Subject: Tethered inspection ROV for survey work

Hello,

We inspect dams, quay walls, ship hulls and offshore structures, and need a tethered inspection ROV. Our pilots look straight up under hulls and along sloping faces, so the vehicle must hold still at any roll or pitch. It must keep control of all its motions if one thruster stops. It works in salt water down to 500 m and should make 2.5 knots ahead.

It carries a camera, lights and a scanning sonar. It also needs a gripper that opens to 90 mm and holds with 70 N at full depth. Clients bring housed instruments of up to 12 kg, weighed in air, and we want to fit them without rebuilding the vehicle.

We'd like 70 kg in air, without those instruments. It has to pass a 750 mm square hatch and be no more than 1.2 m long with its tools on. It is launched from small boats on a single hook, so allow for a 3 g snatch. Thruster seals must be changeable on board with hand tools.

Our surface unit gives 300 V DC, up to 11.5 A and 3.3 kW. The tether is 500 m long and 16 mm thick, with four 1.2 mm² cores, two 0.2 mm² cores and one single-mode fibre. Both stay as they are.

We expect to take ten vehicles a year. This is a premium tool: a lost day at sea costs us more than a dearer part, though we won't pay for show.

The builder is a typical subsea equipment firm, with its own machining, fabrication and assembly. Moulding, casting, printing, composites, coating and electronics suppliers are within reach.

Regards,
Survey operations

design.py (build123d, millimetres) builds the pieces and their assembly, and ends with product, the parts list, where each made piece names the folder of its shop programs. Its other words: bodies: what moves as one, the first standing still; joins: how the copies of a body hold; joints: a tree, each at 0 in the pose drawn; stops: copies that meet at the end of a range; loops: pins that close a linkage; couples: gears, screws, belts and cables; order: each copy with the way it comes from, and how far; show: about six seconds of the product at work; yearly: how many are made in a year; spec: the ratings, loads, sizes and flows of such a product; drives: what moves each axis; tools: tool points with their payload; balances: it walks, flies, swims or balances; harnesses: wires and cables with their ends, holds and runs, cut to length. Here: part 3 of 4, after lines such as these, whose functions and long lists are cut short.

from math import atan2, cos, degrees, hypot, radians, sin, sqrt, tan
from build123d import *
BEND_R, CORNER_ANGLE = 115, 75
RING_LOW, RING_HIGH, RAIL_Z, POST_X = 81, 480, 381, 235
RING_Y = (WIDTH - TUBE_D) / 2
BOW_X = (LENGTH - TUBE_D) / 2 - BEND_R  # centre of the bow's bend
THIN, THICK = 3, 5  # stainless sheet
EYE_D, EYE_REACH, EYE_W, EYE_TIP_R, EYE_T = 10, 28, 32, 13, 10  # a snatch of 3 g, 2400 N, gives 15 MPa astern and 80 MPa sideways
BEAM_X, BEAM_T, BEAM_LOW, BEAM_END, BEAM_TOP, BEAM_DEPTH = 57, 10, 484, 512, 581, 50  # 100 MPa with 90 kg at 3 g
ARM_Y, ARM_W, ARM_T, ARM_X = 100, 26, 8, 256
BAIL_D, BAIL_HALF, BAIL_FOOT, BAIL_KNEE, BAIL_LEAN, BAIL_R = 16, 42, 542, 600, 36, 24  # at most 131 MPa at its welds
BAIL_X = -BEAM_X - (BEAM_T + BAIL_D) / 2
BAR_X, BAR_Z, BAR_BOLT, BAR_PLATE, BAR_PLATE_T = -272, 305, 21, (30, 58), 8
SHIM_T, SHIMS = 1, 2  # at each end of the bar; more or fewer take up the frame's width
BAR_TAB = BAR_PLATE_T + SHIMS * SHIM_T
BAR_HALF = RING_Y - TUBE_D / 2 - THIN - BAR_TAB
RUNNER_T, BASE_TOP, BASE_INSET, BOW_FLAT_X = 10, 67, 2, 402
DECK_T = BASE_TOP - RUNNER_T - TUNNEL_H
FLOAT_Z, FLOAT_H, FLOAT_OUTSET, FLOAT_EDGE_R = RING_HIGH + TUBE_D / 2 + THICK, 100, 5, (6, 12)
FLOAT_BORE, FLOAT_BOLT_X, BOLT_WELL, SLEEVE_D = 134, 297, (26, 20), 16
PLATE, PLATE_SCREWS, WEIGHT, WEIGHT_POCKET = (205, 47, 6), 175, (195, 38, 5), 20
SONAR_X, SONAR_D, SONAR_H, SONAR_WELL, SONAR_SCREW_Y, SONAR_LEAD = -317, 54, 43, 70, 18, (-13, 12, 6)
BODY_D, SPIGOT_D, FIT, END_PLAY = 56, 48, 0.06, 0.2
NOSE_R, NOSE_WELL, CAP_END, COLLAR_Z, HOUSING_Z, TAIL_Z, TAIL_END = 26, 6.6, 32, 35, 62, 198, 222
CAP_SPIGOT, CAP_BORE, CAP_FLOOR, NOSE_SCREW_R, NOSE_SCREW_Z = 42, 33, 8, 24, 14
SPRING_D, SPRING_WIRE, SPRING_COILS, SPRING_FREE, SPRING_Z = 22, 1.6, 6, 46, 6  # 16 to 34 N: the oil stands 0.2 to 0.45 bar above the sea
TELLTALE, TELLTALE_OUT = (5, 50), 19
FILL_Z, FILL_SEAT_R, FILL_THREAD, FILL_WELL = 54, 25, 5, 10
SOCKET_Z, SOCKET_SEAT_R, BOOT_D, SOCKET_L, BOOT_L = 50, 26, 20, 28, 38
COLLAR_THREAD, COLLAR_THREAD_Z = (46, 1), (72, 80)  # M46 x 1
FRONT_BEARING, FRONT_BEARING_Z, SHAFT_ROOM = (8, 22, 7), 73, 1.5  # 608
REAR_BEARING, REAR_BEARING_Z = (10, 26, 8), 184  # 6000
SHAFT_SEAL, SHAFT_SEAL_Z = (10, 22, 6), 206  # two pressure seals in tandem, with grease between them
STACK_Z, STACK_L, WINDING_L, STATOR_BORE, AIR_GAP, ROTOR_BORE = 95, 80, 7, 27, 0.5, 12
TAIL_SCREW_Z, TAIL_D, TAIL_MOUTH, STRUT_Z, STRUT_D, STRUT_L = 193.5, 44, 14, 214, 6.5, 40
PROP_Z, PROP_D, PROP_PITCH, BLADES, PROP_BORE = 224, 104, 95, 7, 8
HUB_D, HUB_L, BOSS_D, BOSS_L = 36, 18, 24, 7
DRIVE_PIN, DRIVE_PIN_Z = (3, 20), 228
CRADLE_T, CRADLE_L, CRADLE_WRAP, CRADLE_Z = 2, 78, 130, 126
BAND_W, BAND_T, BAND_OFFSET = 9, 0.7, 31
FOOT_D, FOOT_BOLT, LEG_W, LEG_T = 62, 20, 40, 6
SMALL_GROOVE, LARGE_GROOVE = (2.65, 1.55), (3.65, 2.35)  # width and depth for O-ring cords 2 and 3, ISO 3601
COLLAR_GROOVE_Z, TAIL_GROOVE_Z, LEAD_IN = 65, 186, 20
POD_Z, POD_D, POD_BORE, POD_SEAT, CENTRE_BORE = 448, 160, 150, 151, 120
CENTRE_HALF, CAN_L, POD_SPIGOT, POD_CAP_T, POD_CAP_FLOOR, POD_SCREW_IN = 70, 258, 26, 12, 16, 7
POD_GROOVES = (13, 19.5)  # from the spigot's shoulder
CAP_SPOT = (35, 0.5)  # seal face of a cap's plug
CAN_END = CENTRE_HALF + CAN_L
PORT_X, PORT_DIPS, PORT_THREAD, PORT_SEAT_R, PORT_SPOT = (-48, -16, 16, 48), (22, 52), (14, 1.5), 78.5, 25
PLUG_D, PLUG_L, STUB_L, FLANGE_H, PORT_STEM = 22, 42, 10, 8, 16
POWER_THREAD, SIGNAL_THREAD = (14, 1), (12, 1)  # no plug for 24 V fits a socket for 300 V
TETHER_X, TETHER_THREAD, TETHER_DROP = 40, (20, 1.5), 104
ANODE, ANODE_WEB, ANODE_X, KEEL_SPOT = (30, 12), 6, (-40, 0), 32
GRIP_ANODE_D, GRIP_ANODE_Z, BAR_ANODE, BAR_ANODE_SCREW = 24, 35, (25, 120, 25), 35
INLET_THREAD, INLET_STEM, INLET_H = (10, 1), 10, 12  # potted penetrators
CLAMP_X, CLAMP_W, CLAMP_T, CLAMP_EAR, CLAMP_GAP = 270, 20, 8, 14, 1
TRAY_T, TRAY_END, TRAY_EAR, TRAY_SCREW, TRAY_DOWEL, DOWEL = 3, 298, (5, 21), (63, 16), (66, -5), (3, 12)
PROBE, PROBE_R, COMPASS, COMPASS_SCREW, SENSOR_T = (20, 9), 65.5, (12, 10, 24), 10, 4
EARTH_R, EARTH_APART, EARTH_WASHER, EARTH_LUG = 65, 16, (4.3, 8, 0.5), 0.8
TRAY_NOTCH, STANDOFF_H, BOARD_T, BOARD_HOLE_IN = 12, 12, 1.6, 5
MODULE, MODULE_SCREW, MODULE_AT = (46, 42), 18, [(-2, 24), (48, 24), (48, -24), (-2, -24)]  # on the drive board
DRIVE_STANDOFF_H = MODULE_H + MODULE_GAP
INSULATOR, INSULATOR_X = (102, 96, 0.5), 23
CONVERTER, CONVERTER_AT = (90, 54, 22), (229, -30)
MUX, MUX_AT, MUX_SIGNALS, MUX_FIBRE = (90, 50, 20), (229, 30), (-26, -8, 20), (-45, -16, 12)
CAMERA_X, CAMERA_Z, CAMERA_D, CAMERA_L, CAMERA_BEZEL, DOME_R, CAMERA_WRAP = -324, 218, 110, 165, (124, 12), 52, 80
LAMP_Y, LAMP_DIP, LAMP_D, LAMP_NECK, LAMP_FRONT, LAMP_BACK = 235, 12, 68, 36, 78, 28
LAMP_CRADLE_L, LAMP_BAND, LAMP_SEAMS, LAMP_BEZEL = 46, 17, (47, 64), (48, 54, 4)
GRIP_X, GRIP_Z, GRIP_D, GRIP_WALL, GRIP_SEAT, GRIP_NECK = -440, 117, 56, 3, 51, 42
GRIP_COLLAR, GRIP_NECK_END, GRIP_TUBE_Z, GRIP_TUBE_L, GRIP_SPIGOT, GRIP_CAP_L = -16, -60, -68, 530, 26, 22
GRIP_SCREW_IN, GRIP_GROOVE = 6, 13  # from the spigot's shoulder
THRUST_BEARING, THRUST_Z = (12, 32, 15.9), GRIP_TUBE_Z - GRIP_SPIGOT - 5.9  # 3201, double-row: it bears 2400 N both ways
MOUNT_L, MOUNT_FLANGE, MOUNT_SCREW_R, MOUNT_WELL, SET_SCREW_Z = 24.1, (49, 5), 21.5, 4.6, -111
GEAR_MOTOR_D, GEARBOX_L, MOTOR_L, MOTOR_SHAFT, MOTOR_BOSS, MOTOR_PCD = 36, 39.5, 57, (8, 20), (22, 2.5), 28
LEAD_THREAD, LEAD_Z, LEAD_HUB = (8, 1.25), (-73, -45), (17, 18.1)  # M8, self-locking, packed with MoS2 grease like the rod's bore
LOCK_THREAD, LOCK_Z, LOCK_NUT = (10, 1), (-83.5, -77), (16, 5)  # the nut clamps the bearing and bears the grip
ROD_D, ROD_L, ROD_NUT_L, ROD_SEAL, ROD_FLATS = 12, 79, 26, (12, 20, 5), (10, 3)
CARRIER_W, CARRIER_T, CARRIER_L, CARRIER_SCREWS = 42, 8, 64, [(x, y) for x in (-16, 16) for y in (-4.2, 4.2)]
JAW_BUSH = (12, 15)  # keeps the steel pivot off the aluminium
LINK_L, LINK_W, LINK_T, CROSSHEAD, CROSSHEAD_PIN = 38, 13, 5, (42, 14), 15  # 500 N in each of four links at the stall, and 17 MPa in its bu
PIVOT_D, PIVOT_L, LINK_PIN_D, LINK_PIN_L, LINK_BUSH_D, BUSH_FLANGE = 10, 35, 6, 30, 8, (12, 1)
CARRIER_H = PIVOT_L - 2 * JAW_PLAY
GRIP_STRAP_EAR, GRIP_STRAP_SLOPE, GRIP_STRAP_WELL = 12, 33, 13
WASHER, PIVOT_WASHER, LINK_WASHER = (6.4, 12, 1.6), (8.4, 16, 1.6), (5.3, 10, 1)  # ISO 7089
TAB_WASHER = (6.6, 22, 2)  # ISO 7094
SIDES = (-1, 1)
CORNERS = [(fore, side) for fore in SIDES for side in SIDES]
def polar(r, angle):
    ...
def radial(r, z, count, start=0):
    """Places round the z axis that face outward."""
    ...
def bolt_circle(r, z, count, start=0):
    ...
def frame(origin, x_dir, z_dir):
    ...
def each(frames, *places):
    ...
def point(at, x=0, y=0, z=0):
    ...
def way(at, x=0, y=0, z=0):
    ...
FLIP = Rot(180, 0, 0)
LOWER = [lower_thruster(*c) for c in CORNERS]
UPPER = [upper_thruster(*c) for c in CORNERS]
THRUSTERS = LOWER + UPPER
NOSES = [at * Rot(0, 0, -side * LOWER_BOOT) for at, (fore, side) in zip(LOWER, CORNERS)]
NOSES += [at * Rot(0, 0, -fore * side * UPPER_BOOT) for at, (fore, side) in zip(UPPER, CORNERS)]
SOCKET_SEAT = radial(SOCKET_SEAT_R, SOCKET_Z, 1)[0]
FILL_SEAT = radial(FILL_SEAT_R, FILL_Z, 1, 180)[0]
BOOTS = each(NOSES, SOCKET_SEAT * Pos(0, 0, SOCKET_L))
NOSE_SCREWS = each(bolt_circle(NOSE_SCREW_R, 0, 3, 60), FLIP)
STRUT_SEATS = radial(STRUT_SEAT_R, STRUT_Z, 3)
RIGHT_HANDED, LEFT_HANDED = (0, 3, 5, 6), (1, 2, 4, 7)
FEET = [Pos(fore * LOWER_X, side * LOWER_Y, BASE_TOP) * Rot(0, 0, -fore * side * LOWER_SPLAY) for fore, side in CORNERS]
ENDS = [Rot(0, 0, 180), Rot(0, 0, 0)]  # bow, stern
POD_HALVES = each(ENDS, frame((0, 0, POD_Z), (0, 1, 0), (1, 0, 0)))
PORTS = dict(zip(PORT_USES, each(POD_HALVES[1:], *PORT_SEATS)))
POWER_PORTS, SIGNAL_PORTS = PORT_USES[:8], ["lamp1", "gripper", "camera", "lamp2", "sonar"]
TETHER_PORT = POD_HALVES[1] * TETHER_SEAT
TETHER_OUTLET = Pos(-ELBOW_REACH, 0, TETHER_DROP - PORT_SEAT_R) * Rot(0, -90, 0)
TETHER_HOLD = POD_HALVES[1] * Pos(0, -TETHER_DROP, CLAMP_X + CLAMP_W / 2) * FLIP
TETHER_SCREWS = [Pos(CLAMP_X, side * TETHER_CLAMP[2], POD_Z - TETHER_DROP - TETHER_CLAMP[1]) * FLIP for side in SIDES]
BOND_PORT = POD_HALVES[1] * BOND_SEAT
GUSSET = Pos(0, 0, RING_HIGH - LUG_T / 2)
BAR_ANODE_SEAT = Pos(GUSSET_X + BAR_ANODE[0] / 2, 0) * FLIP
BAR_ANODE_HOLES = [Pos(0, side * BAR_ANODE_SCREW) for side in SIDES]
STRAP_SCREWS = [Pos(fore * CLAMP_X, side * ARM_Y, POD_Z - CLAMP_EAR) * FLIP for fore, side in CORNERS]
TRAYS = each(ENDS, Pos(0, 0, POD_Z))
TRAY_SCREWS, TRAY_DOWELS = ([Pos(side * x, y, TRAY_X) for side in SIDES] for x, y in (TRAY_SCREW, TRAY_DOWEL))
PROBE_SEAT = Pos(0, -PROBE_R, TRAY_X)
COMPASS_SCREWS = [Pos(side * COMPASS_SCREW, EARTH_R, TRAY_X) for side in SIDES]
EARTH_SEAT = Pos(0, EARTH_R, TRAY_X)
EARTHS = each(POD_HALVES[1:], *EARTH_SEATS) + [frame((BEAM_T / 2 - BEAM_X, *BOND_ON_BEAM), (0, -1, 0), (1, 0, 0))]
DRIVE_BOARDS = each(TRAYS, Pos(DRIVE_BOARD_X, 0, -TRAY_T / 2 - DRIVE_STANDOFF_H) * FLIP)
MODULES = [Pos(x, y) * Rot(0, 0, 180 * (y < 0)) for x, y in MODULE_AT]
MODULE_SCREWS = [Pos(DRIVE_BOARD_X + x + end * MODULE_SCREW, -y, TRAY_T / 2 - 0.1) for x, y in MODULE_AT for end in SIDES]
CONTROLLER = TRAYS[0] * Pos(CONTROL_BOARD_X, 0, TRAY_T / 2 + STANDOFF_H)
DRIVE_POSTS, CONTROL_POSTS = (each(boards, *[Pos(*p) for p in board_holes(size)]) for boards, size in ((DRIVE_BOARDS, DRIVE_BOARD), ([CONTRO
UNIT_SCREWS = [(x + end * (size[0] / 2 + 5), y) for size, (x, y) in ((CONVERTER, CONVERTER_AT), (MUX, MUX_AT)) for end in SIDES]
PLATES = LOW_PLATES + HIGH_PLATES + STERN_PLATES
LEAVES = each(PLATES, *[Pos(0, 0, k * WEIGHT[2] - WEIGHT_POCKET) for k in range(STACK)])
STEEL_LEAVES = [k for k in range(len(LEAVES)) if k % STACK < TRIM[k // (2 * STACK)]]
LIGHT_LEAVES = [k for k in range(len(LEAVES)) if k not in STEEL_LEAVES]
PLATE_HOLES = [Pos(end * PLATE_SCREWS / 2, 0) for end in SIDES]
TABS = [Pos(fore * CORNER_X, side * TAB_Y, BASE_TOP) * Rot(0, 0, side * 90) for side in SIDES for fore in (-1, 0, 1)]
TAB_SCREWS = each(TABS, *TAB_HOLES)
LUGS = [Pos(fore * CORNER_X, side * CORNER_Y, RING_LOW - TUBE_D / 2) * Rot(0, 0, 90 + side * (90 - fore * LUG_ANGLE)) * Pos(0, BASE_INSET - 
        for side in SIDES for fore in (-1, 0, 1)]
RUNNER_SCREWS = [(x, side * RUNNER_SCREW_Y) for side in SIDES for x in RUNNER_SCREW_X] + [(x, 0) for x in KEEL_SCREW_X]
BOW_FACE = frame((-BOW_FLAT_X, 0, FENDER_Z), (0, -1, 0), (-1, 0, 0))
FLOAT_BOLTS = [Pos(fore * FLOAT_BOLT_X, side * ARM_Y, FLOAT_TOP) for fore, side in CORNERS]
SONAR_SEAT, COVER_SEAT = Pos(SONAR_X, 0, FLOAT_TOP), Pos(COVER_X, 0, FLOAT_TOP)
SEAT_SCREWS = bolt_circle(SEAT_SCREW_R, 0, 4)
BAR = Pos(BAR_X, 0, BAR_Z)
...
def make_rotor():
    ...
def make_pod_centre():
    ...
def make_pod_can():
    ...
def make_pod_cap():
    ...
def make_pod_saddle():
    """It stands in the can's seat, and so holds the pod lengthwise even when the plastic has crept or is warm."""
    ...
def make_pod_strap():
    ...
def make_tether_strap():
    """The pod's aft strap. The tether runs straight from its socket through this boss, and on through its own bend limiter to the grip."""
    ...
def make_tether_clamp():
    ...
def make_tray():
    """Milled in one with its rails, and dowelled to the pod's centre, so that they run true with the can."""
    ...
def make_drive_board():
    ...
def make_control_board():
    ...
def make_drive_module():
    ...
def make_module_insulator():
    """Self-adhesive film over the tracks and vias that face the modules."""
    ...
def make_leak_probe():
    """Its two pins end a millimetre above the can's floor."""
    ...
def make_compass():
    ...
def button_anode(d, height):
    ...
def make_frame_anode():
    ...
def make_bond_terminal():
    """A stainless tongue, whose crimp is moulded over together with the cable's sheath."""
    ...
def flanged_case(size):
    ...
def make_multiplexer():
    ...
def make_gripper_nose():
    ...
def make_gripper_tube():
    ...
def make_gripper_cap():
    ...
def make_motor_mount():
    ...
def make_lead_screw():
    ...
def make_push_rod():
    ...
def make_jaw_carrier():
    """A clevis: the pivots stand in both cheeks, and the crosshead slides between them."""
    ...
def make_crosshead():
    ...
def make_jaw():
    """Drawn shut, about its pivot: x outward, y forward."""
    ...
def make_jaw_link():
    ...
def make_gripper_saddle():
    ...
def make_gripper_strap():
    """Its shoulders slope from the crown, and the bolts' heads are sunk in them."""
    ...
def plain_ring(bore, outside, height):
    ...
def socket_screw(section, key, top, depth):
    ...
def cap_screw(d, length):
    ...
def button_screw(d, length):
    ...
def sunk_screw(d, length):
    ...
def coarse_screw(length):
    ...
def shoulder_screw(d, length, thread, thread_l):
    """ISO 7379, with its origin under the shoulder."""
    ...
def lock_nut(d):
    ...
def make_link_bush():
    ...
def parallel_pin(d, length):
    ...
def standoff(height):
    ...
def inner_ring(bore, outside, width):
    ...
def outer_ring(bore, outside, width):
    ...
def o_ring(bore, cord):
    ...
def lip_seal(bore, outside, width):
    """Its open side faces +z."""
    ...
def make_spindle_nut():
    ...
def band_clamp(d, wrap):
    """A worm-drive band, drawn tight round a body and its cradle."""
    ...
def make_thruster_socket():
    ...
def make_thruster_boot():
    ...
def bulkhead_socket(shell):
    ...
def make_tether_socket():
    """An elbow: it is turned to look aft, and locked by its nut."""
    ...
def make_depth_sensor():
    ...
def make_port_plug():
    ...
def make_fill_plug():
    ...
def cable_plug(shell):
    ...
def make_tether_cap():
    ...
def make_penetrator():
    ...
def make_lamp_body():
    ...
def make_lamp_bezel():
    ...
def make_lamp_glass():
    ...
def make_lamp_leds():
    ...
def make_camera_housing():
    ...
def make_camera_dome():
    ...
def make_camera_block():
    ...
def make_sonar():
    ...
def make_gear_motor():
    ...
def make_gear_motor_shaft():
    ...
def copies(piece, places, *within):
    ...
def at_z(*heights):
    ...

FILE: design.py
if __name__ == "__main__":
    on_edge = Rot(90, 0, 0)
    ring_seats = [start + LARGE_GROOVE[0] / 2 for start in POD_GROOVES]
    grip_ring = GRIP_GROOVE + SMALL_GROOVE[0] / 2
    assembly = Compound(children=[
        *copies(make_ring_half(), at_z(RING_LOW, RING_HIGH), *ENDS),  # Ring half
        *copies(make_post(), [frame((fore * POST_X, side * RING_Y, (RING_LOW + RING_HIGH) / 2), (0, 0, 1), (-fore, 0, 0)) for fore, side in CORNERS]),  # Post
        *copies(make_side_rail(), [Pos(0, side * RING_Y, RAIL_Z) * FLIP for side in SIDES]),  # Side rail
        *copies(make_float_tab(), TABS),  # Float tab
        *copies(make_tab_rib(), TABS, Pos(0, THIN / 2) * on_edge),  # Tab rib
        *copies(make_skid_lug(), LUGS),  # Skid lug
        Pos(BOW_X + BEND_R, EYE_T / 2, RING_HIGH) * on_edge * make_tether_eye(),  # Tether eye-1
        GUSSET * make_stern_gusset(),  # Stern gusset-1
        GUSSET * BAR_ANODE_SEAT * make_frame_anode(),  # Frame anode-1
        *copies(cap_screw(6, 12), each([GUSSET * BAR_ANODE_SEAT], *BAR_ANODE_HOLES), *at_z(ANODE_WEB)),  # Frame anode screw
        POD_HALVES[0] * Pos(0, 0, BEAM_X - BEAM_T / 2) * make_cross_beam(),  # Cross beam-1
        POD_HALVES[1] * Pos(0, 0, BEAM_X - THIN / 2) * make_tie_beam(),  # Tie beam-1
        *copies(make_pod_arm(), [frame((fore * CLAMP_X, side * ARM_Y, FLOAT_Z - ARM_T / 2), (fore, 0, 0), (0, 0, fore * side)) for fore, side in CORNERS], *at_z(-ARM_T / 2)),  # Pod arm
        Pos(BAIL_X, 0, BAIL_FOOT) * make_lifting_bail(),  # Lifting bail-1
        *copies(make_thruster_web(), UPPER, frame((0, THICK / 2, 0), (0, 0, 1), (0, -1, 0))),  # Thruster web
        *copies(make_thruster_cradle(), UPPER, *at_z(CRADLE_Z)),  # Upper cradle
        *copies(make_post_tab(), [BAR * Pos(0, side * (BAR_HALF + BAR_TAB + THIN / 2) + THIN / 2) * Rot(90, 0, 0) for side in SIDES]),  # Post tab
        make_base_float(),  # Base float-1
        make_top_float(),  # Top float-1
        *copies(make_float_insert(), BASE_INSERTS + TOP_INSERTS),  # Float insert
        *copies(make_tab_insert(), TAB_SCREWS),  # Tab insert
        *copies(plain_ring(*TAB_WASHER), TAB_SCREWS, *at_z(THIN)),  # Tab washer
        *copies(button_screw(6, 25), TAB_SCREWS, *at_z(THIN + TAB_WASHER[2])),  # Tab screw
        *copies(make_side_runner(), ENDS),  # Side runner
        make_keel_runner(),  # Keel runner-1
        BOW_FACE * make_bow_fender(),  # Bow fender-1
        *copies(coarse_screw(40), [Pos(x, y, 1) * FLIP for x, y in RUNNER_SCREWS] + [BOW_FACE * Pos(0, 0, RUNNER_T - 1)]),  # Runner screw
        *copies(make_trim_weight(), [LEAVES[k] for k in STEEL_LEAVES]),  # Trim weight
        *copies(make_trim_weight(), [LEAVES[k] for k in LIGHT_LEAVES]),  # Trim packer
        *copies(make_side_plate(), PLATES),  # Side plate
        *copies(sunk_screw(6, 40), each(PLATES, *PLATE_HOLES), *at_z(PLATE[2])),  # Plate screw
        *copies(make_float_sleeve(), FLOAT_BOLTS, *at_z(-BOLT_WELL[1])),  # Float sleeve
        *copies(plain_ring(8.4, 24, 2), FLOAT_BOLTS, *at_z(-BOLT_WELL[1])),  # Float washer
        *copies(cap_screw(8, 90), FLOAT_BOLTS, *at_z(2 - BOLT_WELL[1])),  # Float bolt
        COVER_SEAT * make_seat_cover(),  # Seat cover-1
        SONAR_SEAT * make_sonar_seat(),  # Sonar seat-1
        SONAR_SEAT * Pos(0, 0, THICK) * make_guard_ring(),  # Guard ring-1
        SONAR_SEAT * Pos(0, 0, THICK) * Rot(0, 0, 45) * make_inner_hoop(),  # Inner hoop-1
        SONAR_SEAT * Pos(0, 0, THICK) * Rot(0, 0, -45) * make_outer_hoop(),  # Outer hoop-1
        SONAR_SEAT * Pos(0, 0, THICK) * make_sonar(),  # Sonar-1
        *copies(cap_screw(4, 12), [SONAR_SEAT * Pos(0, side * SONAR_SCREW_Y) * FLIP for side in SIDES]),  # Sonar screw
        *copies(sunk_screw(6, 30), each([SONAR_SEAT], *SEAT_SCREWS), *at_z(2 * THICK)),  # Guard screw
        *copies(coarse_screw(30), each([COVER_SEAT], *SEAT_SCREWS), *at_z(THICK)),  # Seat screw
        *copies(make_pedestal_foot(), FEET),  # Pedestal foot
        *copies(make_pedestal_leg(), FEET, Pos(0, LEG_T / 2, THICK) * on_edge),  # Pedestal leg
        *copies(make_thruster_cradle(), LOWER, *at_z(CRADLE_Z)),  # Lower cradle
        *copies(button_screw(6, 60), FOOT_BOLTS, *at_z(THICK)),  # Foot screw
        *copies(make_foot_core(), FEET, *at_z(-DECK_T)),  # Foot core
        *copies(make_backing_plate(), FEET, *at_z(-DECK_T - THIN)),  # Backing plate
        *copies(lock_nut(6), FOOT_BOLTS, Pos(0, 0, -DECK_T - THIN) * FLIP),  # Foot nut
        *copies(make_nose_cap(), NOSES),  # Nose cap
        *copies(make_oil_piston(), NOSES),  # Oil piston
        *copies(make_oil_spring(), NOSES, *at_z(SPRING_Z)),  # Oil spring
        *copies(parallel_pin(*TELLTALE), NOSES, *at_z(-TELLTALE_OUT)),  # Telltale pin
        *copies(make_nose_ring(), NOSES, *at_z(CAP_END)),  # Nose ring
        *copies(make_diaphragm(), NOSES),  # Diaphragm
        *copies(make_piston_stop(), NOSES),  # Piston stop
        *copies(cap_screw(3, 30), each(NOSES, *at_z(NOSE_SCREW_Z)), *NOSE_SCREWS),  # Nose screw
        *copies(make_thruster_collar(), NOSES),  # Thruster collar
        *copies(make_fill_plug(), NOSES, FILL_SEAT),  # Fill plug
        *copies(make_thruster_socket(), NOSES, SOCKET_SEAT),  # Thruster socket
        *copies(make_thruster_boot(), BOOTS),  # Thruster plug
        *copies(make_thruster_housing(), THRUSTERS),  # Thruster housing
        *copies(o_ring(44, 2), each(THRUSTERS, *at_z(COLLAR_GROOVE_Z, TAIL_GROOVE_Z)), *at_z(SMALL_GROOVE[0] / 2)),  # Thruster O-ring
        *copies(make_stator(), THRUSTERS, *at_z(STACK_Z)),  # Stator
        *copies(make_rotor(), THRUSTERS, *at_z(STACK_Z)),  # Rotor
        *copies(make_propeller_shaft(), THRUSTERS),  # Propeller shaft
        *copies(inner_ring(*FRONT_BEARING), THRUSTERS, *at_z(FRONT_BEARING_Z)),  # Front bearing inner
        *copies(outer_ring(*FRONT_BEARING), THRUSTERS, *at_z(FRONT_BEARING_Z)),  # Front bearing outer
        *copies(inner_ring(*REAR_BEARING), THRUSTERS, *at_z(REAR_BEARING_Z)),  # Rear bearing inner
        *copies(outer_ring(*REAR_BEARING), THRUSTERS, *at_z(REAR_BEARING_Z)),  # Rear bearing outer

        *copies(lip_seal(*SHAFT_SEAL), each(THRUSTERS, *at_z(SHAFT_SEAL_Z, SHAFT_SEAL_Z - SHAFT_SEAL[2])), FLIP),  # Shaft seal
        *copies(make_thruster_tail(), THRUSTERS),  # Thruster tail
        *copies(sunk_screw(3, 10), THRUSTERS, *radial(BODY_D / 2 - 0.3, TAIL_SCREW_Z, 3, 60)),  # Tail screw
        *copies(make_duct(), THRUSTERS),  # Duct
        *copies(shoulder_screw(STRUT_D, STRUT_L, 5, 9.5), THRUSTERS, *STRUT_SEATS),  # Strut screw
        *copies(parallel_pin(*DRIVE_PIN), THRUSTERS, *radial(-DRIVE_PIN[1] / 2, DRIVE_PIN_Z, 1)),  # Drive pin
        *copies(make_right_propeller(), [THRUSTERS[k] for k in RIGHT_HANDED], *at_z(PROP_Z)),  # Right propeller
        *copies(make_left_propeller(), [THRUSTERS[k] for k in LEFT_HANDED], *at_z(PROP_Z)),  # Left propeller
        *copies(plain_ring(*WASHER), THRUSTERS, *at_z(PROP_Z + HUB_L + BOSS_L)),  # Propeller washer
        *copies(lock_nut(6), THRUSTERS, *at_z(PROP_Z + HUB_L + BOSS_L + WASHER[2])),  # Propeller nut
        *copies(band_clamp(BODY_D, CRADLE_WRAP), THRUSTERS, *at_z(CRADLE_Z - BAND_OFFSET, CRADLE_Z + BAND_OFFSET)),  # Thruster band
        POD_HALVES[1] * make_pod_centre(),  # Pod centre-1
        *copies(make_pod_can(), POD_HALVES, *at_z(CENTRE_HALF)),  # Pod can
        *copies(make_pod_cap(), POD_HALVES, Pos(0, 0, CAN_END) * FLIP),  # Pod cap
        *copies(o_ring(145.6, 3), POD_HALVES, *at_z(*[CENTRE_HALF + z for z in ring_seats], *[CAN_END - z for z in ring_seats])),  # Pod O-ring
        *copies(sunk_screw(4, 10), each(POD_HALVES, *at_z(CENTRE_HALF + POD_SCREW_IN, CAN_END - POD_SCREW_IN)), *radial(POD_D / 2 - 0.2, 0, 4, 45)),  # Pod screw
        *copies(bulkhead_socket(POWER_THREAD), [PORTS[use] for use in POWER_PORTS]),  # Bulkhead socket
        *copies(cable_plug(POWER_THREAD), [PORTS[use] for use in POWER_PORTS], *at_z(FLANGE_H)),  # Pod plug
        *copies(bulkhead_socket(SIGNAL_THREAD), [PORTS[use] for use in SIGNAL_PORTS]),  # Signal socket
        *copies(cable_plug(SIGNAL_THREAD), [PORTS[use] for use in SIGNAL_PORTS], *at_z(FLANGE_H)),  # Signal plug
        TETHER_PORT * make_tether_socket(),  # Tether socket-1
        TETHER_PORT * TETHER_OUTLET * make_tether_cap(),  # Tether cap-1
        BOND_PORT * make_penetrator(),  # Bond penetrator-1
        EARTHS[2] * Pos(0, 0, EARTH_WASHER[2]) * make_bond_terminal(),  # Bond terminal-1
        *copies(make_port_plug(), [PORTS["aux1"], PORTS["aux2"], *each(POD_HALVES, *at_z(CAN_END + POD_CAP_T - CAP_SPOT[1]))]),  # Blanking plug
        PORTS["depth"] * make_depth_sensor(),  # Depth sensor-1
        *copies(button_anode(*ANODE), ANODES),  # Anode
        GRIPPER * GRIP_ANODE * button_anode(GRIP_ANODE_D, ANODE[1]),  # Gripper anode-1
        *copies(cap_screw(4, 12), [*ANODES, GRIPPER * GRIP_ANODE], *at_z(ANODE_WEB)),  # Anode screw
        *copies(make_pod_saddle(), POD_HALVES, *at_z(CLAMP_X - CLAMP_W / 2)),  # Pod saddle
        POD_HALVES[0] * Pos(0, 0, CLAMP_X + CLAMP_W / 2) * FLIP * make_pod_strap(),  # Pod strap-1
        POD_HALVES[1] * Pos(0, 0, CLAMP_X + CLAMP_W / 2) * FLIP * make_tether_strap(),  # Tether strap-1
        TETHER_HOLD * make_tether_clamp(),  # Tether clamp-1
        *copies(cap_screw(6, 30), TETHER_SCREWS),  # Tether screw
        *copies(plain_ring(*WASHER), STRAP_SCREWS),  # Strap washer
        *copies(cap_screw(6, 65), STRAP_SCREWS, *at_z(WASHER[2])),  # Strap screw
        *copies(make_tray(), TRAYS),  # Tray
        *copies(cap_screw(4, 12), each(POD_HALVES, *TRAY_SCREWS), *at_z(TRAY_EAR[0])),  # Tray screw
        *copies(parallel_pin(*DOWEL), each(POD_HALVES, *TRAY_DOWELS), *at_z(-DOWEL[1] / 2)),  # Tray dowel
        *copies(standoff(STANDOFF_H), CONTROL_POSTS),  # Standoff
        *copies(standoff(DRIVE_STANDOFF_H), DRIVE_POSTS),  # Drive standoff
        *copies(make_drive_board(), DRIVE_BOARDS),  # Drive board
        *copies(make_module_insulator(), DRIVE_BOARDS, *at_z(-INSULATOR[2])),  # Module insulator
        *copies(make_drive_module(), DRIVE_BOARDS, *MODULES),  # Drive module
        *copies(sunk_screw(3, 8), TRAYS, *MODULE_SCREWS),  # Module screw
        *copies(make_leak_probe(), POD_HALVES, PROBE_SEAT),  # Leak probe
        POD_HALVES[0] * EARTH_SEAT * make_compass(),  # Compass-1
        *copies(cap_screw(4, 10), each(POD_HALVES[:1], *COMPASS_SCREWS) + each(POD_HALVES, PROBE_SEAT), *at_z(SENSOR_T)),  # Sensor screw
        *copies(plain_ring(*EARTH_WASHER), EARTHS),  # Earth lock washer
        *copies(cap_screw(4, 8), EARTHS, *at_z(EARTH_WASHER[2] + EARTH_LUG)),  # Earth screw
        CONTROLLER * make_control_board(),  # Control board-1
        *copies(cap_screw(3, 6), DRIVE_POSTS + CONTROL_POSTS, *at_z(BOARD_T)),  # Board screw
        TRAYS[1] * Pos(*CONVERTER_AT, TRAY_T / 2) * flanged_case(CONVERTER),  # Converter-1
        TRAYS[1] * Pos(*MUX_AT, TRAY_T / 2) * make_multiplexer(),  # Multiplexer-1
        *copies(cap_screw(3, 6), [TRAYS[1] * Pos(x, y, TRAY_T / 2 + 3) for x, y in UNIT_SCREWS]),  # Unit screw
        BAR * frame((0, 0, 0), (0, 1, 0), (0, 0, -1)) * make_camera_bar(),  # Camera bar-1
        *copies(make_bar_plate(), BAR_ENDS),  # Bar plate
        *copies(make_bar_shim(), BAR_ENDS, *at_z(*[BAR_PLATE_T + k * SHIM_T for k in range(SHIMS)])),  # Bar shim
        *copies(button_screw(6, 16), BAR_ENDS, *[Pos(0, side * BAR_BOLT, BAR_TAB + THIN) for side in SIDES]),  # Bar screw
        BAR * Pos(0, THICK / 2) * on_edge * make_camera_web(),  # Camera web-1
        CAMERA_SEAT * make_camera_cradle(),  # Camera cradle-1
        CAMERA * make_camera_housing(),  # Camera housing-1
        CAMERA * make_camera_dome(),  # Camera dome-1
        CAMERA * make_camera_block(),  # Camera block-1
        *copies(band_clamp(CAMERA_D, CAMERA_WRAP), [CAMERA_SEAT], *at_z(-BAND_OFFSET, BAND_OFFSET)),  # Camera band
        *copies(make_lamp_cradle(), LAMPS),  # Lamp cradle
        *copies(make_lamp_body(), LAMPS),  # Lamp body
        *copies(make_lamp_glass(), LAMPS, *at_z(LAMP_FRONT - 10)),  # Lamp glass
        *copies(make_lamp_bezel(), LAMPS, *at_z(LAMP_FRONT)),  # Lamp bezel
        *copies(make_lamp_leds(), LAMPS, *at_z(LAMP_FRONT - 16)),  # Lamp LED
        *copies(band_clamp(LAMP_NECK, CRADLE_WRAP), LAMPS, *at_z(-LAMP_BAND, LAMP_BAND)),  # Lamp band
        *copies(cable_plug(SIGNAL_THREAD), RED_PLUGS),  # Red plug
        GRIPPER * make_gripper_nose(),  # Gripper nose-1
        GRIP_TAIL * make_gripper_tube(),  # Gripper tube-1
        GRIP_TAIL * make_gripper_cap(),  # Gripper cap-1
        GRIP_INLET * make_penetrator(),  # Gripper penetrator-1
        *copies(o_ring(47, 2), [GRIP_TAIL], *at_z(grip_ring, GRIP_TUBE_L - grip_ring)),  # Gripper O-ring
        *copies(button_screw(3, 10), each([GRIP_TAIL], *at_z(GRIP_SCREW_IN, GRIP_TUBE_L - GRIP_SCREW_IN)), *radial(GRIP_D / 2, 0, 3, 90)),  # Tube screw
        GRIP_MOTOR * make_motor_mount(),  # Motor mount-1
        GRIP_MOTOR * make_gear_motor(),  # Gear motor-1
        GRIP_MOTOR * make_gear_motor_shaft(),  # Gear motor shaft-1
        *copies(cap_screw(3, 25), [GRIP_MOTOR], *bolt_circle(MOTOR_PCD / 2, MOUNT_L - MOUNT_WELL, 4, 45)),  # Motor screw
        *copies(cap_screw(3, 10), each([GRIPPER], *bolt_circle(MOUNT_SCREW_R, THRUST_Z - MOUNT_FLANGE[1], 4)), FLIP),  # Mount screw
        GRIPPER * make_lead_screw(),  # Lead screw-1
        GRIPPER * radial(MOTOR_SHAFT[0] / 2 + 4, SET_SCREW_Z, 1)[0] * socket_screw([(0, -5), (4, -5), (4, 0), (0, 0)], 2, 0, 2),  # Set screw-1
        GRIPPER * Pos(0, 0, THRUST_Z) * inner_ring(*THRUST_BEARING),  # Thrust bearing inner-1
        GRIPPER * Pos(0, 0, THRUST_Z) * outer_ring(*THRUST_BEARING),  # Thrust bearing outer-1
        GRIPPER * Pos(0, 0, THRUST_Z + THRUST_BEARING[2]) * make_spindle_nut(),  # Spindle nut-1
        GRIPPER * Pos(0, 0, ROD_END) * make_push_rod(),  # Push rod-1
        GRIPPER * Pos(0, 0, -ROD_SEAL[2] - 0.3) * lip_seal(*ROD_SEAL),  # Rod seal-1
        GRIPPER * make_jaw_carrier(),  # Jaw carrier-1
        *copies(cap_screw(4, 12), [GRIPPER * Pos(x, y, CARRIER_T - 4.5) for x, y in CARRIER_SCREWS]),  # Carrier screw
        PALM * Pos(0, CROSSHEAD_Z) * make_crosshead(),  # Crosshead-1
        GRIPPER * Pos(0, 0, ROD_END + CROSSHEAD[1] - ROD_FLATS[1]) * cap_screw(6, 25),  # Rod screw-1
        *copies(make_jaw(), JAWS),  # Jaw
        *copies(plain_ring(PIVOT_D, JAW_BUSH[0] + 0.04, JAW_BUSH[1]), PIVOTS, *at_z(-JAW_BUSH[1] / 2)),  # Jaw bush
        *copies(shoulder_screw(PIVOT_D, PIVOT_L, 8, 13), PIVOTS, *at_z(CARRIER_H / 2 - PIVOT_L)),  # Jaw pivot
        *copies(plain_ring(*PIVOT_WASHER), PIVOTS, FLIP * Pos(0, 0, PIVOT_L - CARRIER_H / 2)),  # Pivot washer
        *copies(lock_nut(8), PIVOTS, FLIP * Pos(0, 0, PIVOT_L - CARRIER_H / 2 + PIVOT_WASHER[2])),  # Pivot nut
        *copies(make_jaw_link(), LINKS, *at_z(BUSH_FLANGE[1])),  # Jaw link
        *copies(make_link_bush(), LINKS, Pos(), Pos(LINK_L, 0)),  # Link bush
        *copies(shoulder_screw(LINK_PIN_D, LINK_PIN_L, 5, 9.5), LINK_PINS),  # Link pin
        *copies(plain_ring(*LINK_WASHER), LINK_PINS, FLIP),  # Link washer
        *copies(lock_nut(5), LINK_PINS, FLIP * Pos(0, 0, LINK_WASHER[2])),  # Link nut
        *copies(make_gripper_saddle(), GRIP_CLAMPS, Rot(0, 0, 180)),  # Gripper saddle
        *copies(make_gripper_strap(), GRIP_CLAMPS),  # Gripper strap
        *copies(plain_ring(*WASHER), GRIP_BOLTS, *at_z(GRIP_Z - BASE_TOP + GRIP_STRAP_EAR)),  # Gripper washer
        *copies(cap_screw(6, 80), GRIP_BOLTS, *at_z(GRIP_Z - BASE_TOP + GRIP_STRAP_EAR + WASHER[2])),  # Gripper bolt
    ])


# ---- The product
STEEL, ALU, ACETAL = "stainless steel 316", "aluminium 6061-T6", "acetal (POM)"
BRIGHT, ANODISED, GREY, BLACK, YELLOW = "stainless steel", "#1d1d20 anodised aluminium", "#b4b8b8 anodised aluminium", "#202226 plastic", "#f5d010 paint"


def made(material, finish, *names):
    return {name: {"folder": name.lower().replace(" ", "_"), "material": material, "finish": finish} for name in names}


def a4(standard):
    return {"bought": standard, "material": STEEL, "finish": BRIGHT}


def thread(male, size, start, end, x=0, y=0):
    return {"male": male, "d": size[0], "pitch": size[1], "from": [x, y, start], "to": [x, y, end]}


def unit(name, material, finish, grams, *threads):
    return {"bought": name, "material": material, "finish": finish, "grams": grams, **({"threads": list(threads)} if threads else {})}


def some(name, first, count):
    return [f"{name}-{k}" for k in range(first, first + count)]


def put(names, direction=None, travel=40, **more):
    return {"put": [names] if isinstance(names, str) else names, **({"from": direction, "travel": travel} if direction else {}), **more}


def put_each(names, places, travel=40):
    """Each copy goes in along the z axis of its place."""
    return [put(name, way(at, z=1), travel) for name, at in zip(names, places)]


def group(name, *steps):
    return {"group": name, "steps": list(steps)}


MOTOR = "frameless brushless motor 48 x 80, bore 12, 300 V, 750 W, 1.6 N m at 4500 rpm"
GEAR_MOTOR = "DC motor 555 with 51:1 planetary gearbox, 24 V 1 A, 110 rpm, 1.5 N m"
DOME_CAMERA = "underwater dome zoom camera, 1000 m, 24 V 6 W"
LED_LAMP = "underwater LED lamp, 1000 m, 24 V 30 W"
PIECES = {
    **made(STEEL, BRIGHT, "Ring half", "Post", "Side rail", "Float tab", "Skid lug", "Cross beam", "Pod arm", "Lifting bail", "Thruster web", "Post tab", "Trim weight", "Guard ring",
           "Inner hoop", "Outer hoop", "Propeller shaft", "Camera bar", "Bar plate", "Camera web", "Upper cradle", "Camera cradle", "Lamp cradle", "Lead screw", "Crosshead", "Jaw link",
           "Tie beam", "Tether eye", "Stern gusset", "Tab rib", "Bar shim", "Backing plate", "Oil spring"),
    **made(STEEL, "black paint", "Pedestal foot", "Pedestal leg", "Lower cradle"),
    **made("foam", YELLOW, "Base float", "Top float"),  # of FOAM_GRADE, 6.6 and 11.2 kg, which the trim allows for; two-pack polyurethane paint
    **made("foam", "grey plastic", "Trim packer"),
    **made("PVC", "grey plastic", "Float insert", "Tab insert", "Float sleeve", "Foot core"),
    **made("PC V0", BLACK, "Module insulator"),
    **made("HDPE", BLACK, "Side runner", "Keel runner", "Bow fender", "Side plate", "Seat cover", "Sonar seat"),
    **made(ALU, ANODISED, "Nose cap", "Thruster collar", "Thruster housing", "Thruster tail", "Gripper nose", "Gripper tube", "Gripper cap", "Jaw carrier", "Jaw"),
    **made(ALU, GREY, "Pod centre", "Pod can", "Pod cap"),
    **made(ALU, "aluminium", "Motor mount", "Tray", "Nose ring"),
    **made(ACETAL, BLACK, "Duct", "Pod saddle", "Pod strap", "Tether strap", "Tether clamp", "Gripper saddle", "Gripper strap", "Oil piston", "Piston stop"),
    **made(ACETAL, "#d81820 plastic", "Right propeller", "Left propeller"),
    **made("phosphor bronze", "bronze", "Push rod"),
    **made("FR4", "green", "Drive board", "Control board"),
    "Tab screw": a4("ISO7380 M6x25"), "Foot screw": a4("ISO7380 M6x60"), "Foot nut": a4("ISO7040 M6"), "Bar screw": a4("ISO7380 M6x16"), "Tube screw": a4("ISO7380 M3x10"),
    "Runner screw": a4("WOOD 5x40"), "Seat screw": a4("WOOD 5x30"),
    "Plate screw": a4("ISO10642 M6x40"), "Tail screw": a4("ISO10642 M3x10"), "Pod screw": a4("ISO10642 M4x10"), "Guard screw": a4("ISO10642 M6x30"),
    "Float bolt": a4("ISO4762 M8x90"), "Sonar screw": a4("ISO4762 M4x12"), "Nose screw": a4("ISO4762 M3x30"), "Strap screw": a4("ISO4762 M6x65"),
    "Anode screw": a4("ISO4762 M4x12"), "Sensor screw": a4("ISO4762 M4x10"), "Tether screw": a4("ISO4762 M6x30"), "Tray dowel": a4("ISO2338 3x12"),
    "Tray screw": a4("ISO4762 M4x12"), "Board screw": a4("ISO4762 M3x6"), "Unit screw": a4("ISO4762 M3x6"), "Motor screw": a4("ISO4762 M3x25"),
    "Mount screw": a4("ISO4762 M3x10"), "Carrier screw": a4("ISO4762 M4x12"), "Rod screw": a4("ISO4762 M6x25"), "Gripper bolt": a4("ISO4762 M6x80"),
    "Set screw": a4("ISO4026 M4x5"), "Drive pin": a4("ISO2338 3x20"), "Propeller nut": a4("ISO7040 M6"), "Telltale pin": a4("ISO2338 5x50"), "Spindle nut": a4("ISO4035 M10x1"),
    **{f"{name} washer": a4("ISO7089 M6") for name in ("Propeller", "Strap", "Gripper")},
    "Module screw": a4("ISO10642 M3x8"), "Earth screw": a4("ISO4762 M4x8"), "Pivot washer": a4("ISO7089 M8"), "Pivot nut": a4("ISO7040 M8"),
    "Link washer": a4("ISO7089 M5"), "Link nut": a4("ISO7040 M5"), "Frame anode screw": a4("ISO4762 M6x12"),
    "Earth lock washer": unit("serrated lock washer DIN 6798 M4, A4", STEEL, BRIGHT, 0.2),
    "Anode": unit("zinc button anode 30 x 12, for an M4 screw", "zinc", "zinc", 50),
    "Gripper anode": unit("zinc button anode 24 x 12, for an M4 screw", "zinc", "zinc", 30),
    "Frame anode": unit("zinc bar anode 120 x 25 x 25, cast on a steel strap, for two M6 screws", "zinc", "zinc", 490),
    "Float washer": unit("large washer ISO 7093 M8, A4", STEEL, BRIGHT, 6),
    "Tab washer": unit("extra large washer ISO 7094 M6, A4", STEEL, BRIGHT, 5.5),
    "Strut screw": unit("shoulder screw 6.5 x 40, M5, A4", STEEL, BRIGHT, 14.5, thread(True, (5, 0.8), 0, -9.5)),
    "Jaw pivot": unit("shoulder screw 10 x 35, M8, A4", STEEL, BRIGHT, 37, thread(True, (8, 1.25), 0, -13)),
    "Link pin": unit("shoulder screw 6 x 30, M5, A4", STEEL, BRIGHT, 11, thread(True, (5, 0.8), 0, -9.5)),
    "Link bush": unit("polymer flanged bush 6 x 8 x 7, flange 12 x 1", ACETAL, "grey plastic", 0.3),
    "Jaw bush": unit("polymer sleeve bush 10 x 12 x 15", ACETAL, "grey plastic", 0.7),
    **{name: unit(f"hexagon standoff M3 x {height}, male and female", "brass", "brass", grams, thread(False, (3, 0.5), 0, -7), thread(True, (3, 0.5), -height, -height - 6))
       for name, height, grams in (("Standoff", STANDOFF_H, 2.5), ("Drive standoff", DRIVE_STANDOFF_H, 3.2))},
    **{f"{name} band": {**unit(f"worm-drive hose clip DIN 3017 {size} x 9, A4", STEEL, BRIGHT, grams), "flexible": name != "Lamp"}
       for name, size, grams in (("Thruster", "50-70", 18), ("Camera", "100-120", 27), ("Lamp", "32-50", 15))},
    "Thruster O-ring": {"bought": "ORING 44x2", "material": "rubber NBR"},
    "Pod O-ring": {"bought": "ORING 145x3", "material": "rubber NBR"},  # drawn stretched
    "Gripper O-ring": {"bought": "ORING 47x2", "material": "rubber NBR"},
    **{f"{name} bearing {ring}": {"bought": f"BEARING {size}"} for name, size in (("Front", 608), ("Rear", 6000)) for ring in ("inner", "outer")},
    **{f"Thrust bearing {ring}": unit("double-row angular contact ball bearing 3201, 12 x 32 x 15.9", "steel", "steel", grams) for ring, grams in (("inner", 16), ("outer", 42))},
    "Shaft seal": unit("rotary shaft seal 10 x 22 x 6, pressure type BABSL with dirt lip, fkm, 1.5 bar at 4500 rpm", "rubber FKM", "black rubber", 4.2),
    "Rod seal": unit("hydraulic rod seal 12 x 20 x 5, polyurethane u-cup, 400 bar", "rubber", "blue rubber", 1),
    "Diaphragm": unit("rolling diaphragm, bore 33, piston 28, beaded rim 41, NBR on fabric", "rubber NBR", "black rubber", 3),
    "Fill plug": unit("screw plug M5 with captive seal, A4", STEEL, BRIGHT, 2.5, thread(True, (FILL_THREAD, 0.8), 0, -7)),
    "Stator": unit(MOTOR, "laminated silicon steel and copper", "copper", 640),
    "Rotor": unit(MOTOR, "steel with neodymium magnets", "nickel", 250),
    "Gear motor": unit(GEAR_MOTOR, "steel and zinc", "steel", 397, *[thread(False, (3, 0.5), 0, -7, *polar(MOTOR_PCD / 2, 45 + 90 * k)) for k in range(4)]),
    "Gear motor shaft": unit(GEAR_MOTOR, "steel C45", "steel", 11),
    "Thruster socket": unit("underwater bulkhead socket, 3 pins and an earth pin on its shell, 600 V 10 A, M10 x 1, with face seal and potted leads", STEEL, BLACK, 45,
                            thread(True, (10, 1), 0, -7), thread(True, POWER_THREAD, SOCKET_L, SOCKET_L + STUB_L)),
    "Thruster plug": unit("underwater cable plug, 3 pins and earth, 600 V 10 A, with moulded tail", "PA6", BLACK, 18, thread(False, POWER_THREAD, 0, STUB_L + 1)),
    "Bulkhead socket": unit("underwater bulkhead socket, 3 pins and an earth pin on its shell, 600 V 10 A, M14 x 1.5, with face seal and leads", STEEL, BRIGHT, 45,
                            thread(True, PORT_THREAD, 0, -PORT_STEM), thread(True, POWER_THREAD, FLANGE_H, FLANGE_H + STUB_L)),
    "Pod plug": unit("underwater cable plug, 600 V 10 A, steel locking sleeve", STEEL, BRIGHT, 50, thread(False, POWER_THREAD, 0, STUB_L + 1)),
    "Signal socket": unit("underwater bulkhead socket, small shell, 6 pins, 60 V 5 A, M14 x 1.5, with face seal and leads", STEEL, BRIGHT, 42,
                          thread(True, PORT_THREAD, 0, -PORT_STEM), thread(True, SIGNAL_THREAD, FLANGE_H, FLANGE_H + STUB_L)),
    "Signal plug": unit("underwater cable plug, small shell, 60 V 5 A, steel locking sleeve", STEEL, BRIGHT, 50, thread(False, SIGNAL_THREAD, 0, STUB_L + 1)),
    "Red plug": unit("underwater cable plug, small shell, 60 V 5 A, red locking sleeve", ACETAL, "#d82a22 plastic", 22, thread(False, SIGNAL_THREAD, 0, STUB_L + 1)),
    "Tether socket": unit("underwater electro-optical bulkhead socket, right-angled, with lock nut, 4 finger-safe contacts and earth, 600 V 15 A, 1 single-mode fibre, M20 x 1.5, with face seal, leads and LC pigtail",
                          STEEL, BRIGHT, 190, thread(True, TETHER_THREAD, 0, -PORT_STEM), {**thread(True, TETHER_THREAD, 0, STUB_L), "from": point(TETHER_OUTLET), "to": point(TETHER_OUTLET, z=STUB_L)}),
    "Tether cap": unit("pressure cap for an underwater bulkhead socket", STEEL, BRIGHT, 38, thread(False, TETHER_THREAD, 0, STUB_L + 1)),
    **{f"{name} penetrator": unit("potted cable penetrator M10 x 1, with face seal and leads", ALU, ANODISED, 8, thread(True, INLET_THREAD, 0, -INLET_STEM)) for name in ("Gripper", "Bond")},
    "Bond terminal": unit("subsea bonding terminal M4, stainless tongue in a moulded polyurethane boot", STEEL, BLACK, 4),
    "Blanking plug": unit("screw plug M14 x 1.5 with captive seal, A4", STEEL, BRIGHT, 24, thread(True, PORT_THREAD, 0, -12)),
    "Depth sensor": unit("digital pressure sensor 60 bar, 24 bit, temperature-compensated, resolving 1 mbar, 3.3 V, I2C, M14 x 1.5, with face seal and JST PH socket", STEEL, BRIGHT, 45, thread(True, PORT_THREAD, 0, -PORT_STEM)),
    "Leak probe": unit("water probe with two gilt pins, potted, with leads", "PA6", BLACK, 2),
    "Compass": unit("three-axis magnetometer, 3.3 V, I2C, potted, with leads", "PA6", BLACK, 6),
    "Drive module": unit("pin-mounted sensorless brushless drive, 400 V 5 A, with motor overload trip, isolated 24 V logic, CAN and enable, insulating lid, shouldered pins, tapped base plate", ALU, BLACK, 45,
                         *[thread(False, (3, 0.5), -DRIVE_STANDOFF_H, 7 - DRIVE_STANDOFF_H, side * MODULE_SCREW) for side in SIDES]),
    "Converter": unit("isolated DC/DC converter 180-375 V to 24 V 200 W, with leads", ALU, ANODISED, 240),
    "Multiplexer": unit("single-mode fibre multiplexer, video and two RS-485, 24 V 4 W", ALU, "aluminium", 110),
    "Camera housing": unit(DOME_CAMERA, ALU, "#3c403c anodised aluminium", 1350, thread(True, SIGNAL_THREAD, -CAMERA_L, -CAMERA_L - STUB_L)),
    "Camera dome": unit(DOME_CAMERA, "glass", "clear", 190),
    "Camera block": unit(DOME_CAMERA, "ABS", BLACK, 240),
    "Lamp body": unit(LED_LAMP, ALU, ANODISED, 380, thread(True, SIGNAL_THREAD, -LAMP_BACK, -LAMP_BACK - STUB_L)),
    "Lamp glass": unit(LED_LAMP, "glass", "clear", 27),
    "Lamp bezel": unit(LED_LAMP, STEEL, BRIGHT, 7),
    "Lamp LED": unit(LED_LAMP, ALU, "white", 8),
    "Sonar": unit("scanning sonar head 700 kHz, 750 m, 24 V 4 W, RS-485, with socket", ALU, BLACK, 260, *[thread(False, (4, 0.7), 0, 9, 0, side * SONAR_SCREW_Y) for side in SIDES]),
}
PIECES["Thruster collar"]["threads"] = [thread(True, COLLAR_THREAD, *COLLAR_THREAD_Z)]
PIECES["Thruster housing"]["threads"] = [thread(False, COLLAR_THREAD, *COLLAR_THREAD_Z)]
PIECES["Lead screw"]["threads"] = [thread(True, LEAD_THREAD, *LEAD_Z), thread(True, LOCK_THREAD, *LOCK_Z)]
PIECES["Push rod"]["threads"] = [thread(False, LEAD_THREAD, -ROD_L, ROD_NUT_L - ROD_L)]

EIGHT, FOUR = range(1, 9), range(1, 5)
PROPELLERS = {k + 1: f"{hand} propeller-{n}" for hand, ks in (("Right", RIGHT_HANDED), ("Left", LEFT_HANDED)) for n, k in enumerate(ks, 1)}
LEAF_NAMES = {k: f"Trim {kind}-{n}" for kind, ks in (("weight", STEEL_LEAVES), ("packer", LIGHT_LEAVES)) for n, k in enumerate(ks, 1)}
CONNECTORS = {use: (f"{socket}-{n}", f"{plug}-{n}") for socket, plug, uses in (("Bulkhead socket", "Pod plug", POWER_PORTS), ("Signal socket", "Signal plug", SIGNAL_PORTS))
              for n, use in enumerate(uses, 1)}
LOW_HALF, HIGH_HALF = [f"Ring half-{n}" for n in (1, 1, 2, 2)], [f"Ring half-{n}" for n in (3, 3, 4, 4)]  # at each corner

# The frame is welded in a fixture that holds rings, posts, beams, arms, tabs and lugs. Arms and lugs are then drilled and tapped through templates that locate on the cross beam.
# All welds are TIG, with 316L filler. Glue is epoxy in the floats and retaining compound in the thrusters; struts, screws in metal and the collars go in with thread locker.
# The sockets' threads, dry behind their face seals, go in bare, as do the anodes' screws. The drive modules and the trays' rails get thermal grease.
WELDS = [("Ring half-1", "Ring half-2"), ("Ring half-3", "Ring half-4"), ("Cross beam-1", "Ring half-3"), ("Tie beam-1", "Ring half-4"), ("Lifting bail-1", "Cross beam-1"),
         ("Tether eye-1", "Ring half-4"), ("Stern gusset-1", "Ring half-4"), ("Camera web-1", "Camera bar-1"), ("Camera cradle-1", "Camera web-1"),
         ("Inner hoop-1", "Guard ring-1"), ("Outer hoop-1", "Guard ring-1"), ("Outer hoop-1", "Inner hoop-1")]
for n in FOUR:
    WELDS += [(f"Post-{n}", LOW_HALF[n - 1]), (f"Post-{n}", HIGH_HALF[n - 1]), (f"Side rail-{2 - n % 2}", f"Post-{n}"), (f"Pod arm-{n}", HIGH_HALF[n - 1]),
              (f"Thruster web-{n}", HIGH_HALF[n - 1]), (f"Upper cradle-{n}", f"Thruster web-{n}"), (f"Pedestal leg-{n}", f"Pedestal foot-{n}"), (f"Lower cradle-{n}", f"Pedestal leg-{n}")]
for n in (1, 2):
    WELDS += [(f"Post tab-{n}", f"Post-{n}"), (f"Bar plate-{n}", "Camera bar-1"), (f"Lamp cradle-{n}", "Camera bar-1")]
WELDS += [(f"{name}-{n}", f"Ring half-{half}") for name in ("Float tab", "Tab rib", "Skid lug") for n, half in enumerate((1, 1, 2, 1, 2, 2), 1)]
WELDS += list(zip(some("Tab rib", 1, len(TABS)), some("Float tab", 1, len(TABS))))

JOINS = [[a, b, "weld"] for a, b in WELDS]
JOINS += [[name, "Base float-1", "glue"] for name in some("Float insert", 1, len(BASE_INSERTS)) + some("Tab insert", 1, len(TAB_SCREWS)) + some("Foot core", 1, 4)]
JOINS += [[name, "Top float-1", "glue"] for name in some("Float insert", len(BASE_INSERTS) + 1, len(TOP_INSERTS))]
for n, seat in zip(EIGHT, some("Lower cradle", 1, 4) + some("Upper cradle", 1, 4)):
    shaft = f"Propeller shaft-{n}"
    JOINS += [[f"Stator-{n}", f"Thruster housing-{n}", "glue"], [f"Rotor-{n}", shaft, "glue"], [f"Front bearing inner-{n}", shaft, "press"], [f"Rear bearing inner-{n}", shaft, "press"],
              *[[seal, f"Thruster tail-{n}", "press"] for seal in some("Shaft seal", 2 * n - 1, 2)], [f"Telltale pin-{n}", f"Oil piston-{n}", "press"],
              [f"Drive pin-{n}", shaft, "press"], [f"Drive module-{n}", f"Drive board-{(n + 3) // 4}", "solder"]]
    JOINS += [[band, held, "clamp"] for band in some("Thruster band", 2 * n - 1, 2) for held in (seat, f"Thruster housing-{n}")]
for n in (1, 2):
    JOINS += [[band, held, "clamp"] for band in some("Lamp band", 2 * n - 1, 2) for held in (f"Lamp cradle-{n}", f"Lamp body-{n}")]
    JOINS += [[f"Camera band-{n}", held, "clamp"] for held in ("Camera cradle-1", "Camera housing-1")] + [[f"Jaw bush-{n}", f"Jaw-{n}", "press"]]
    JOINS += [[f"Module insulator-{n}", f"Drive board-{n}", "glue"]]
JOINS += [["Thrust bearing inner-1", "Lead screw-1", "press"], *[[f"Link bush-{n}", f"Jaw link-{(n + 1) // 2}", "press"] for n in EIGHT]]
JOINS += [[f"Tray dowel-{n}", f"Tray-{(n + 1) // 2}", "press"] for n in FOUR]

X, Y, Z = [1, 0, 0], [0, 1, 0], [0, 0, 1]
AHEAD, PORT, BELOW = [-1, 0, 0], [0, -1, 0], [0, 0, -1]

def thruster_steps(n):
    """The stator's leads are threaded through the collar first, and drawn on as it slides in. They are crimped to the socket's leads
    outside the collar's mouth, sleeved, tested, and coiled into the chamber."""
    at, nose = THRUSTERS[n - 1], NOSES[n - 1]
    front, back = way(at, z=-1), way(at, z=1)
    return [
        group(f"rotor {n}", put(f"Propeller shaft-{n}"), put(f"Rotor-{n}", front, 110),
              put([f"Front bearing inner-{n}", f"Front bearing outer-{n}"], front, 15), put([f"Rear bearing inner-{n}", f"Rear bearing outer-{n}"], back, 80)),
        group(f"tail {n}", put(f"Thruster tail-{n}"), put(f"Shaft seal-{2 * n - 1}", front, 25), put([f"Shaft seal-{2 * n}", f"Thruster O-ring-{2 * n}"], front, 25)),
        group(f"piston {n}", put(f"Oil piston-{n}"), put(f"Telltale pin-{n}", front, 15)),
        group(f"thruster {n}", put(f"Thruster collar-{n}"), put(f"Thruster O-ring-{2 * n - 1}", back, 20), put(f"Thruster housing-{n}", back, 25), put(f"Thruster socket-{n}", way(nose, x=1), 15),
              put(f"Stator-{n}", back, 115), put(f"@rotor {n}", back, 130), put(f"@tail {n}", back, 80), *put_each(some("Tail screw", 3 * n - 2, 3), each([at], *radial(0, 0, 3, 60)), 15),
              put(f"Piston stop-{n}", front, 15), put([f"Diaphragm-{n}", f"Nose ring-{n}"], front, 25), put(f"@piston {n}", front, 20), put(f"Oil spring-{n}", front, 55), put(f"Nose cap-{n}", front, 65),
              put(some("Nose screw", 3 * n - 2, 3), front, 50), put(f"Fill plug-{n}", way(nose, x=-1), 15),
              put(f"Drive pin-{n}", way(at, x=1), 20), put(PROPELLERS[n], back), put(f"Propeller washer-{n}", back, 15), put(f"Propeller nut-{n}", back, 15),
              put(f"Duct-{n}", back, 65), *put_each(some("Strut screw", 3 * n - 2, 3), each([at], *radial(0, 0, 3)), 50)),
    ]


FRAME_STEPS = [
    put("Ring half-1"), put("Ring half-2", X), put(some("Float tab", 1, 6), BELOW), put(some("Tab rib", 1, 3), Y), put(some("Tab rib", 4, 3), PORT), put(some("Skid lug", 1, 6), BELOW),
    *[step for n, inward in ((1, Y), (2, PORT)) for step in (
        group(f"side {n}", put(f"Side rail-{n}"), put(f"Post-{n}", AHEAD), put(f"Post-{n + 2}", X), put(f"Post tab-{n}", inward)), put(f"@side {n}", Z))],
    group("upper ring", put("Ring half-3"), put("Ring half-4", X), put(["Cross beam-1", "Tie beam-1", *some("Pod arm", 1, 4)], Z), put("Lifting bail-1", AHEAD), put("Tether eye-1", X), put("Stern gusset-1", AHEAD),
          *[step for n, at in zip(FOUR, UPPER) for step in (put(f"Thruster web-{n}", way(at, 1, 0, 1), 20), put(f"Upper cradle-{n}", way(at, x=1), 20))]),
    put("@upper ring", Z),
]
POD_STEPS = [
    *[step for n, out in ((1, AHEAD), (2, X)) for step in (
        group(f"drives {n}", put(f"Drive board-{n}"), put(f"Module insulator-{n}", Z, 15), put(some("Drive module", 4 * n - 3, 4), Z, 15)),
        group(f"plate {n}", put(f"Tray-{n}"), put(some("Tray dowel", 2 * n - 1, 2), [-out[0], 0, 0], 15), put(some("Drive standoff", 4 * n - 3, 4), BELOW, 15), put(f"@drives {n}", BELOW),
              put(some("Module screw", 8 * n - 7, 8), Z, 15), put(some("Board screw", 4 * n - 3, 4), BELOW, 15)),
        group(f"cap {n}", put(f"Pod cap-{n}"), put(f"Pod O-ring-{4 * n - 1}", [-out[0], 0, 0], 20), put(f"Pod O-ring-{4 * n}", [-out[0], 0, 0], 20), put(f"Blanking plug-{n + 2}", out, 25)))],
    group("tray 1", put("@plate 1"), put(some("Standoff", 1, 4), Z, 15), put("Control board-1", Z), put(some("Board screw", 9, 4), Z, 15)),
    group("tray 2", put("@plate 2"), put(["Converter-1", "Multiplexer-1"], Z), put(some("Unit screw", 1, 4), Z, 25)),
    group("pod", put("Pod centre-1"), put("Tether socket-1", BELOW, 25), put("Tether cap-1", X, 14), *[put(socket, way(PORTS[use], z=1), 25) for use, (socket, _) in CONNECTORS.items()],
          *put_each(["Depth sensor-1", *some("Blanking plug", 1, 2)], [PORTS[use] for use in ("depth", "aux1", "aux2")], 25),
          put(["Leak probe-1", "Compass-1"], AHEAD), put(some("Sensor screw", 1, 3), AHEAD), put("Leak probe-2", X), put("Sensor screw-4", X),
          put("Bond penetrator-1", Y, 15), put(some("Earth lock washer", 1, 2), X, 15), put(some("Earth screw", 1, 2), X, 15),
          *[step for n, out in ((1, AHEAD), (2, X)) for step in (
              put(f"Pod O-ring-{4 * n - 3}", out, 20), put(f"Pod O-ring-{4 * n - 2}", out, 20), put(f"@tray {n}", out), put(some("Tray screw", 2 * n - 1, 2), out, 15))],
          *[step for n, out in ((1, AHEAD), (2, X)) for step in (put(f"Pod can-{n}", out, 240), put(f"@cap {n}", out))],
          *put_each(some("Pod screw", 1, 16), each(POD_HALVES, *radial(0, 0, 4, 45) * 2), 15),
          put(some("Anode", 1, 2), BELOW), put(some("Anode screw", 1, 2), BELOW), put(some("Pod saddle", 1, 2), Z, 90)),
    put("@pod", BELOW, 540), put(["Pod strap-1", "Tether strap-1"], BELOW, 90), put(some("Strap washer", 1, 4), BELOW), put(some("Strap screw", 1, 4), BELOW, 70),
    put("Tether clamp-1", BELOW), put(some("Tether screw", 1, 2), BELOW), put("Earth lock washer-3", X, 15), put("Bond terminal-1", X, 15), put("Earth screw-3", X, 15),
    put("Frame anode-1", BELOW), put(some("Frame anode screw", 1, 2), BELOW),
]
BASE_STEPS = [
    group("base", put("Base float-1"), *put_each(some("Float insert", 1, len(BASE_INSERTS)), BASE_INSERTS, 45), put(some("Tab insert", 1, len(TAB_SCREWS)) + some("Foot core", 1, 4), Z, 45),
          put(["Side runner-1", "Side runner-2", "Keel runner-1"], BELOW), put(some("Runner screw", 1, len(RUNNER_SCREWS)), BELOW, 45),
          put("Bow fender-1", AHEAD), put(f"Runner screw-{len(RUNNER_SCREWS) + 1}", AHEAD, 45)),
    put("@base", BELOW, 60), put(some("Tab washer", 1, len(TAB_SCREWS)), Z, 25), put(some("Tab screw", 1, len(TAB_SCREWS)), Z, 25),
    *[step for n in FOUR for step in (group(f"pedestal {n}", put(f"Pedestal foot-{n}"), put(f"Pedestal leg-{n}", Z), put(f"Lower cradle-{n}", Z)), put(f"@pedestal {n}", Z))],
    *[put(some("Foot screw", 2 * n - 1, 2), path=[[0, 0, 84], way(at, x=fore * 260)]) for n, at, (fore, side) in zip(FOUR, FEET, CORNERS)],
    put(some("Backing plate", 1, 4), BELOW), put(some("Foot nut", 1, 8), BELOW),
]
GRIPPER_STEPS = [
    group("spindle", put("Lead screw-1"), put(["Thrust bearing inner-1", "Thrust bearing outer-1"], AHEAD, 50), put("Spindle nut-1", AHEAD)),
    group("gripper drive", put("Gear motor-1"), put("Gear motor shaft-1", AHEAD), put("Motor mount-1", AHEAD), put(some("Motor screw", 1, 4), AHEAD), put("@spindle", AHEAD),
          put("Set screw-1", way(GRIPPER, x=1), 20)),
    *[group(f"link {n}", put(f"Jaw link-{n}"), put(some("Link bush", 2 * n - 1, 2), way(at, z=-1), 10)) for n, at in zip(FOUR, LINKS)],
    *[group(f"jaw {n}", put(f"Jaw-{n}"), put(f"Jaw bush-{n}", Z, 20)) for n in (1, 2)],
    group("gripper end", put("Gripper cap-1"), put("Gripper O-ring-1", AHEAD, 15), put("Gripper penetrator-1", X, 15)),
    group("gripper", put("Gripper nose-1"), put("Gripper O-ring-2", X, 15), put("@gripper drive", X, 50), put(some("Mount screw", 1, 4), X, 15), put("Rod seal-1", AHEAD, 10),
          put("Jaw carrier-1", AHEAD), put(some("Carrier screw", 1, 4), AHEAD, 20), put("Push rod-1", AHEAD, 135), put("Crosshead-1", AHEAD, 60), put("Rod screw-1", AHEAD, 30),
          put("@jaw 1", AHEAD), put("@jaw 2", AHEAD), put(some("Jaw pivot", 1, 2), Z, 50), put(some("Pivot washer", 1, 2), BELOW), put(some("Pivot nut", 1, 2), BELOW),
          *put_each([f"@link {n}" for n in FOUR], LINKS), put(some("Link pin", 1, 4), Z, 45), put(some("Link washer", 1, 4), BELOW), put(some("Link nut", 1, 4), BELOW),
          put("Gripper anode-1", BELOW), put("Anode screw-3", BELOW),
          put("Gripper tube-1", X, 165), put("@gripper end", X), *put_each(some("Tube screw", 1, 6), each([GRIPPER], *radial(0, 0, 3, 90) * 2), 15)),
    put(some("Gripper saddle", 1, 2), Z), put("@gripper", path=[[0, 0, 40], [-620, 0, 0]]), put(some("Gripper strap", 1, 2), Z), put(some("Gripper washer", 1, 4), Z), put(some("Gripper bolt", 1, 4), Z, 95),
]
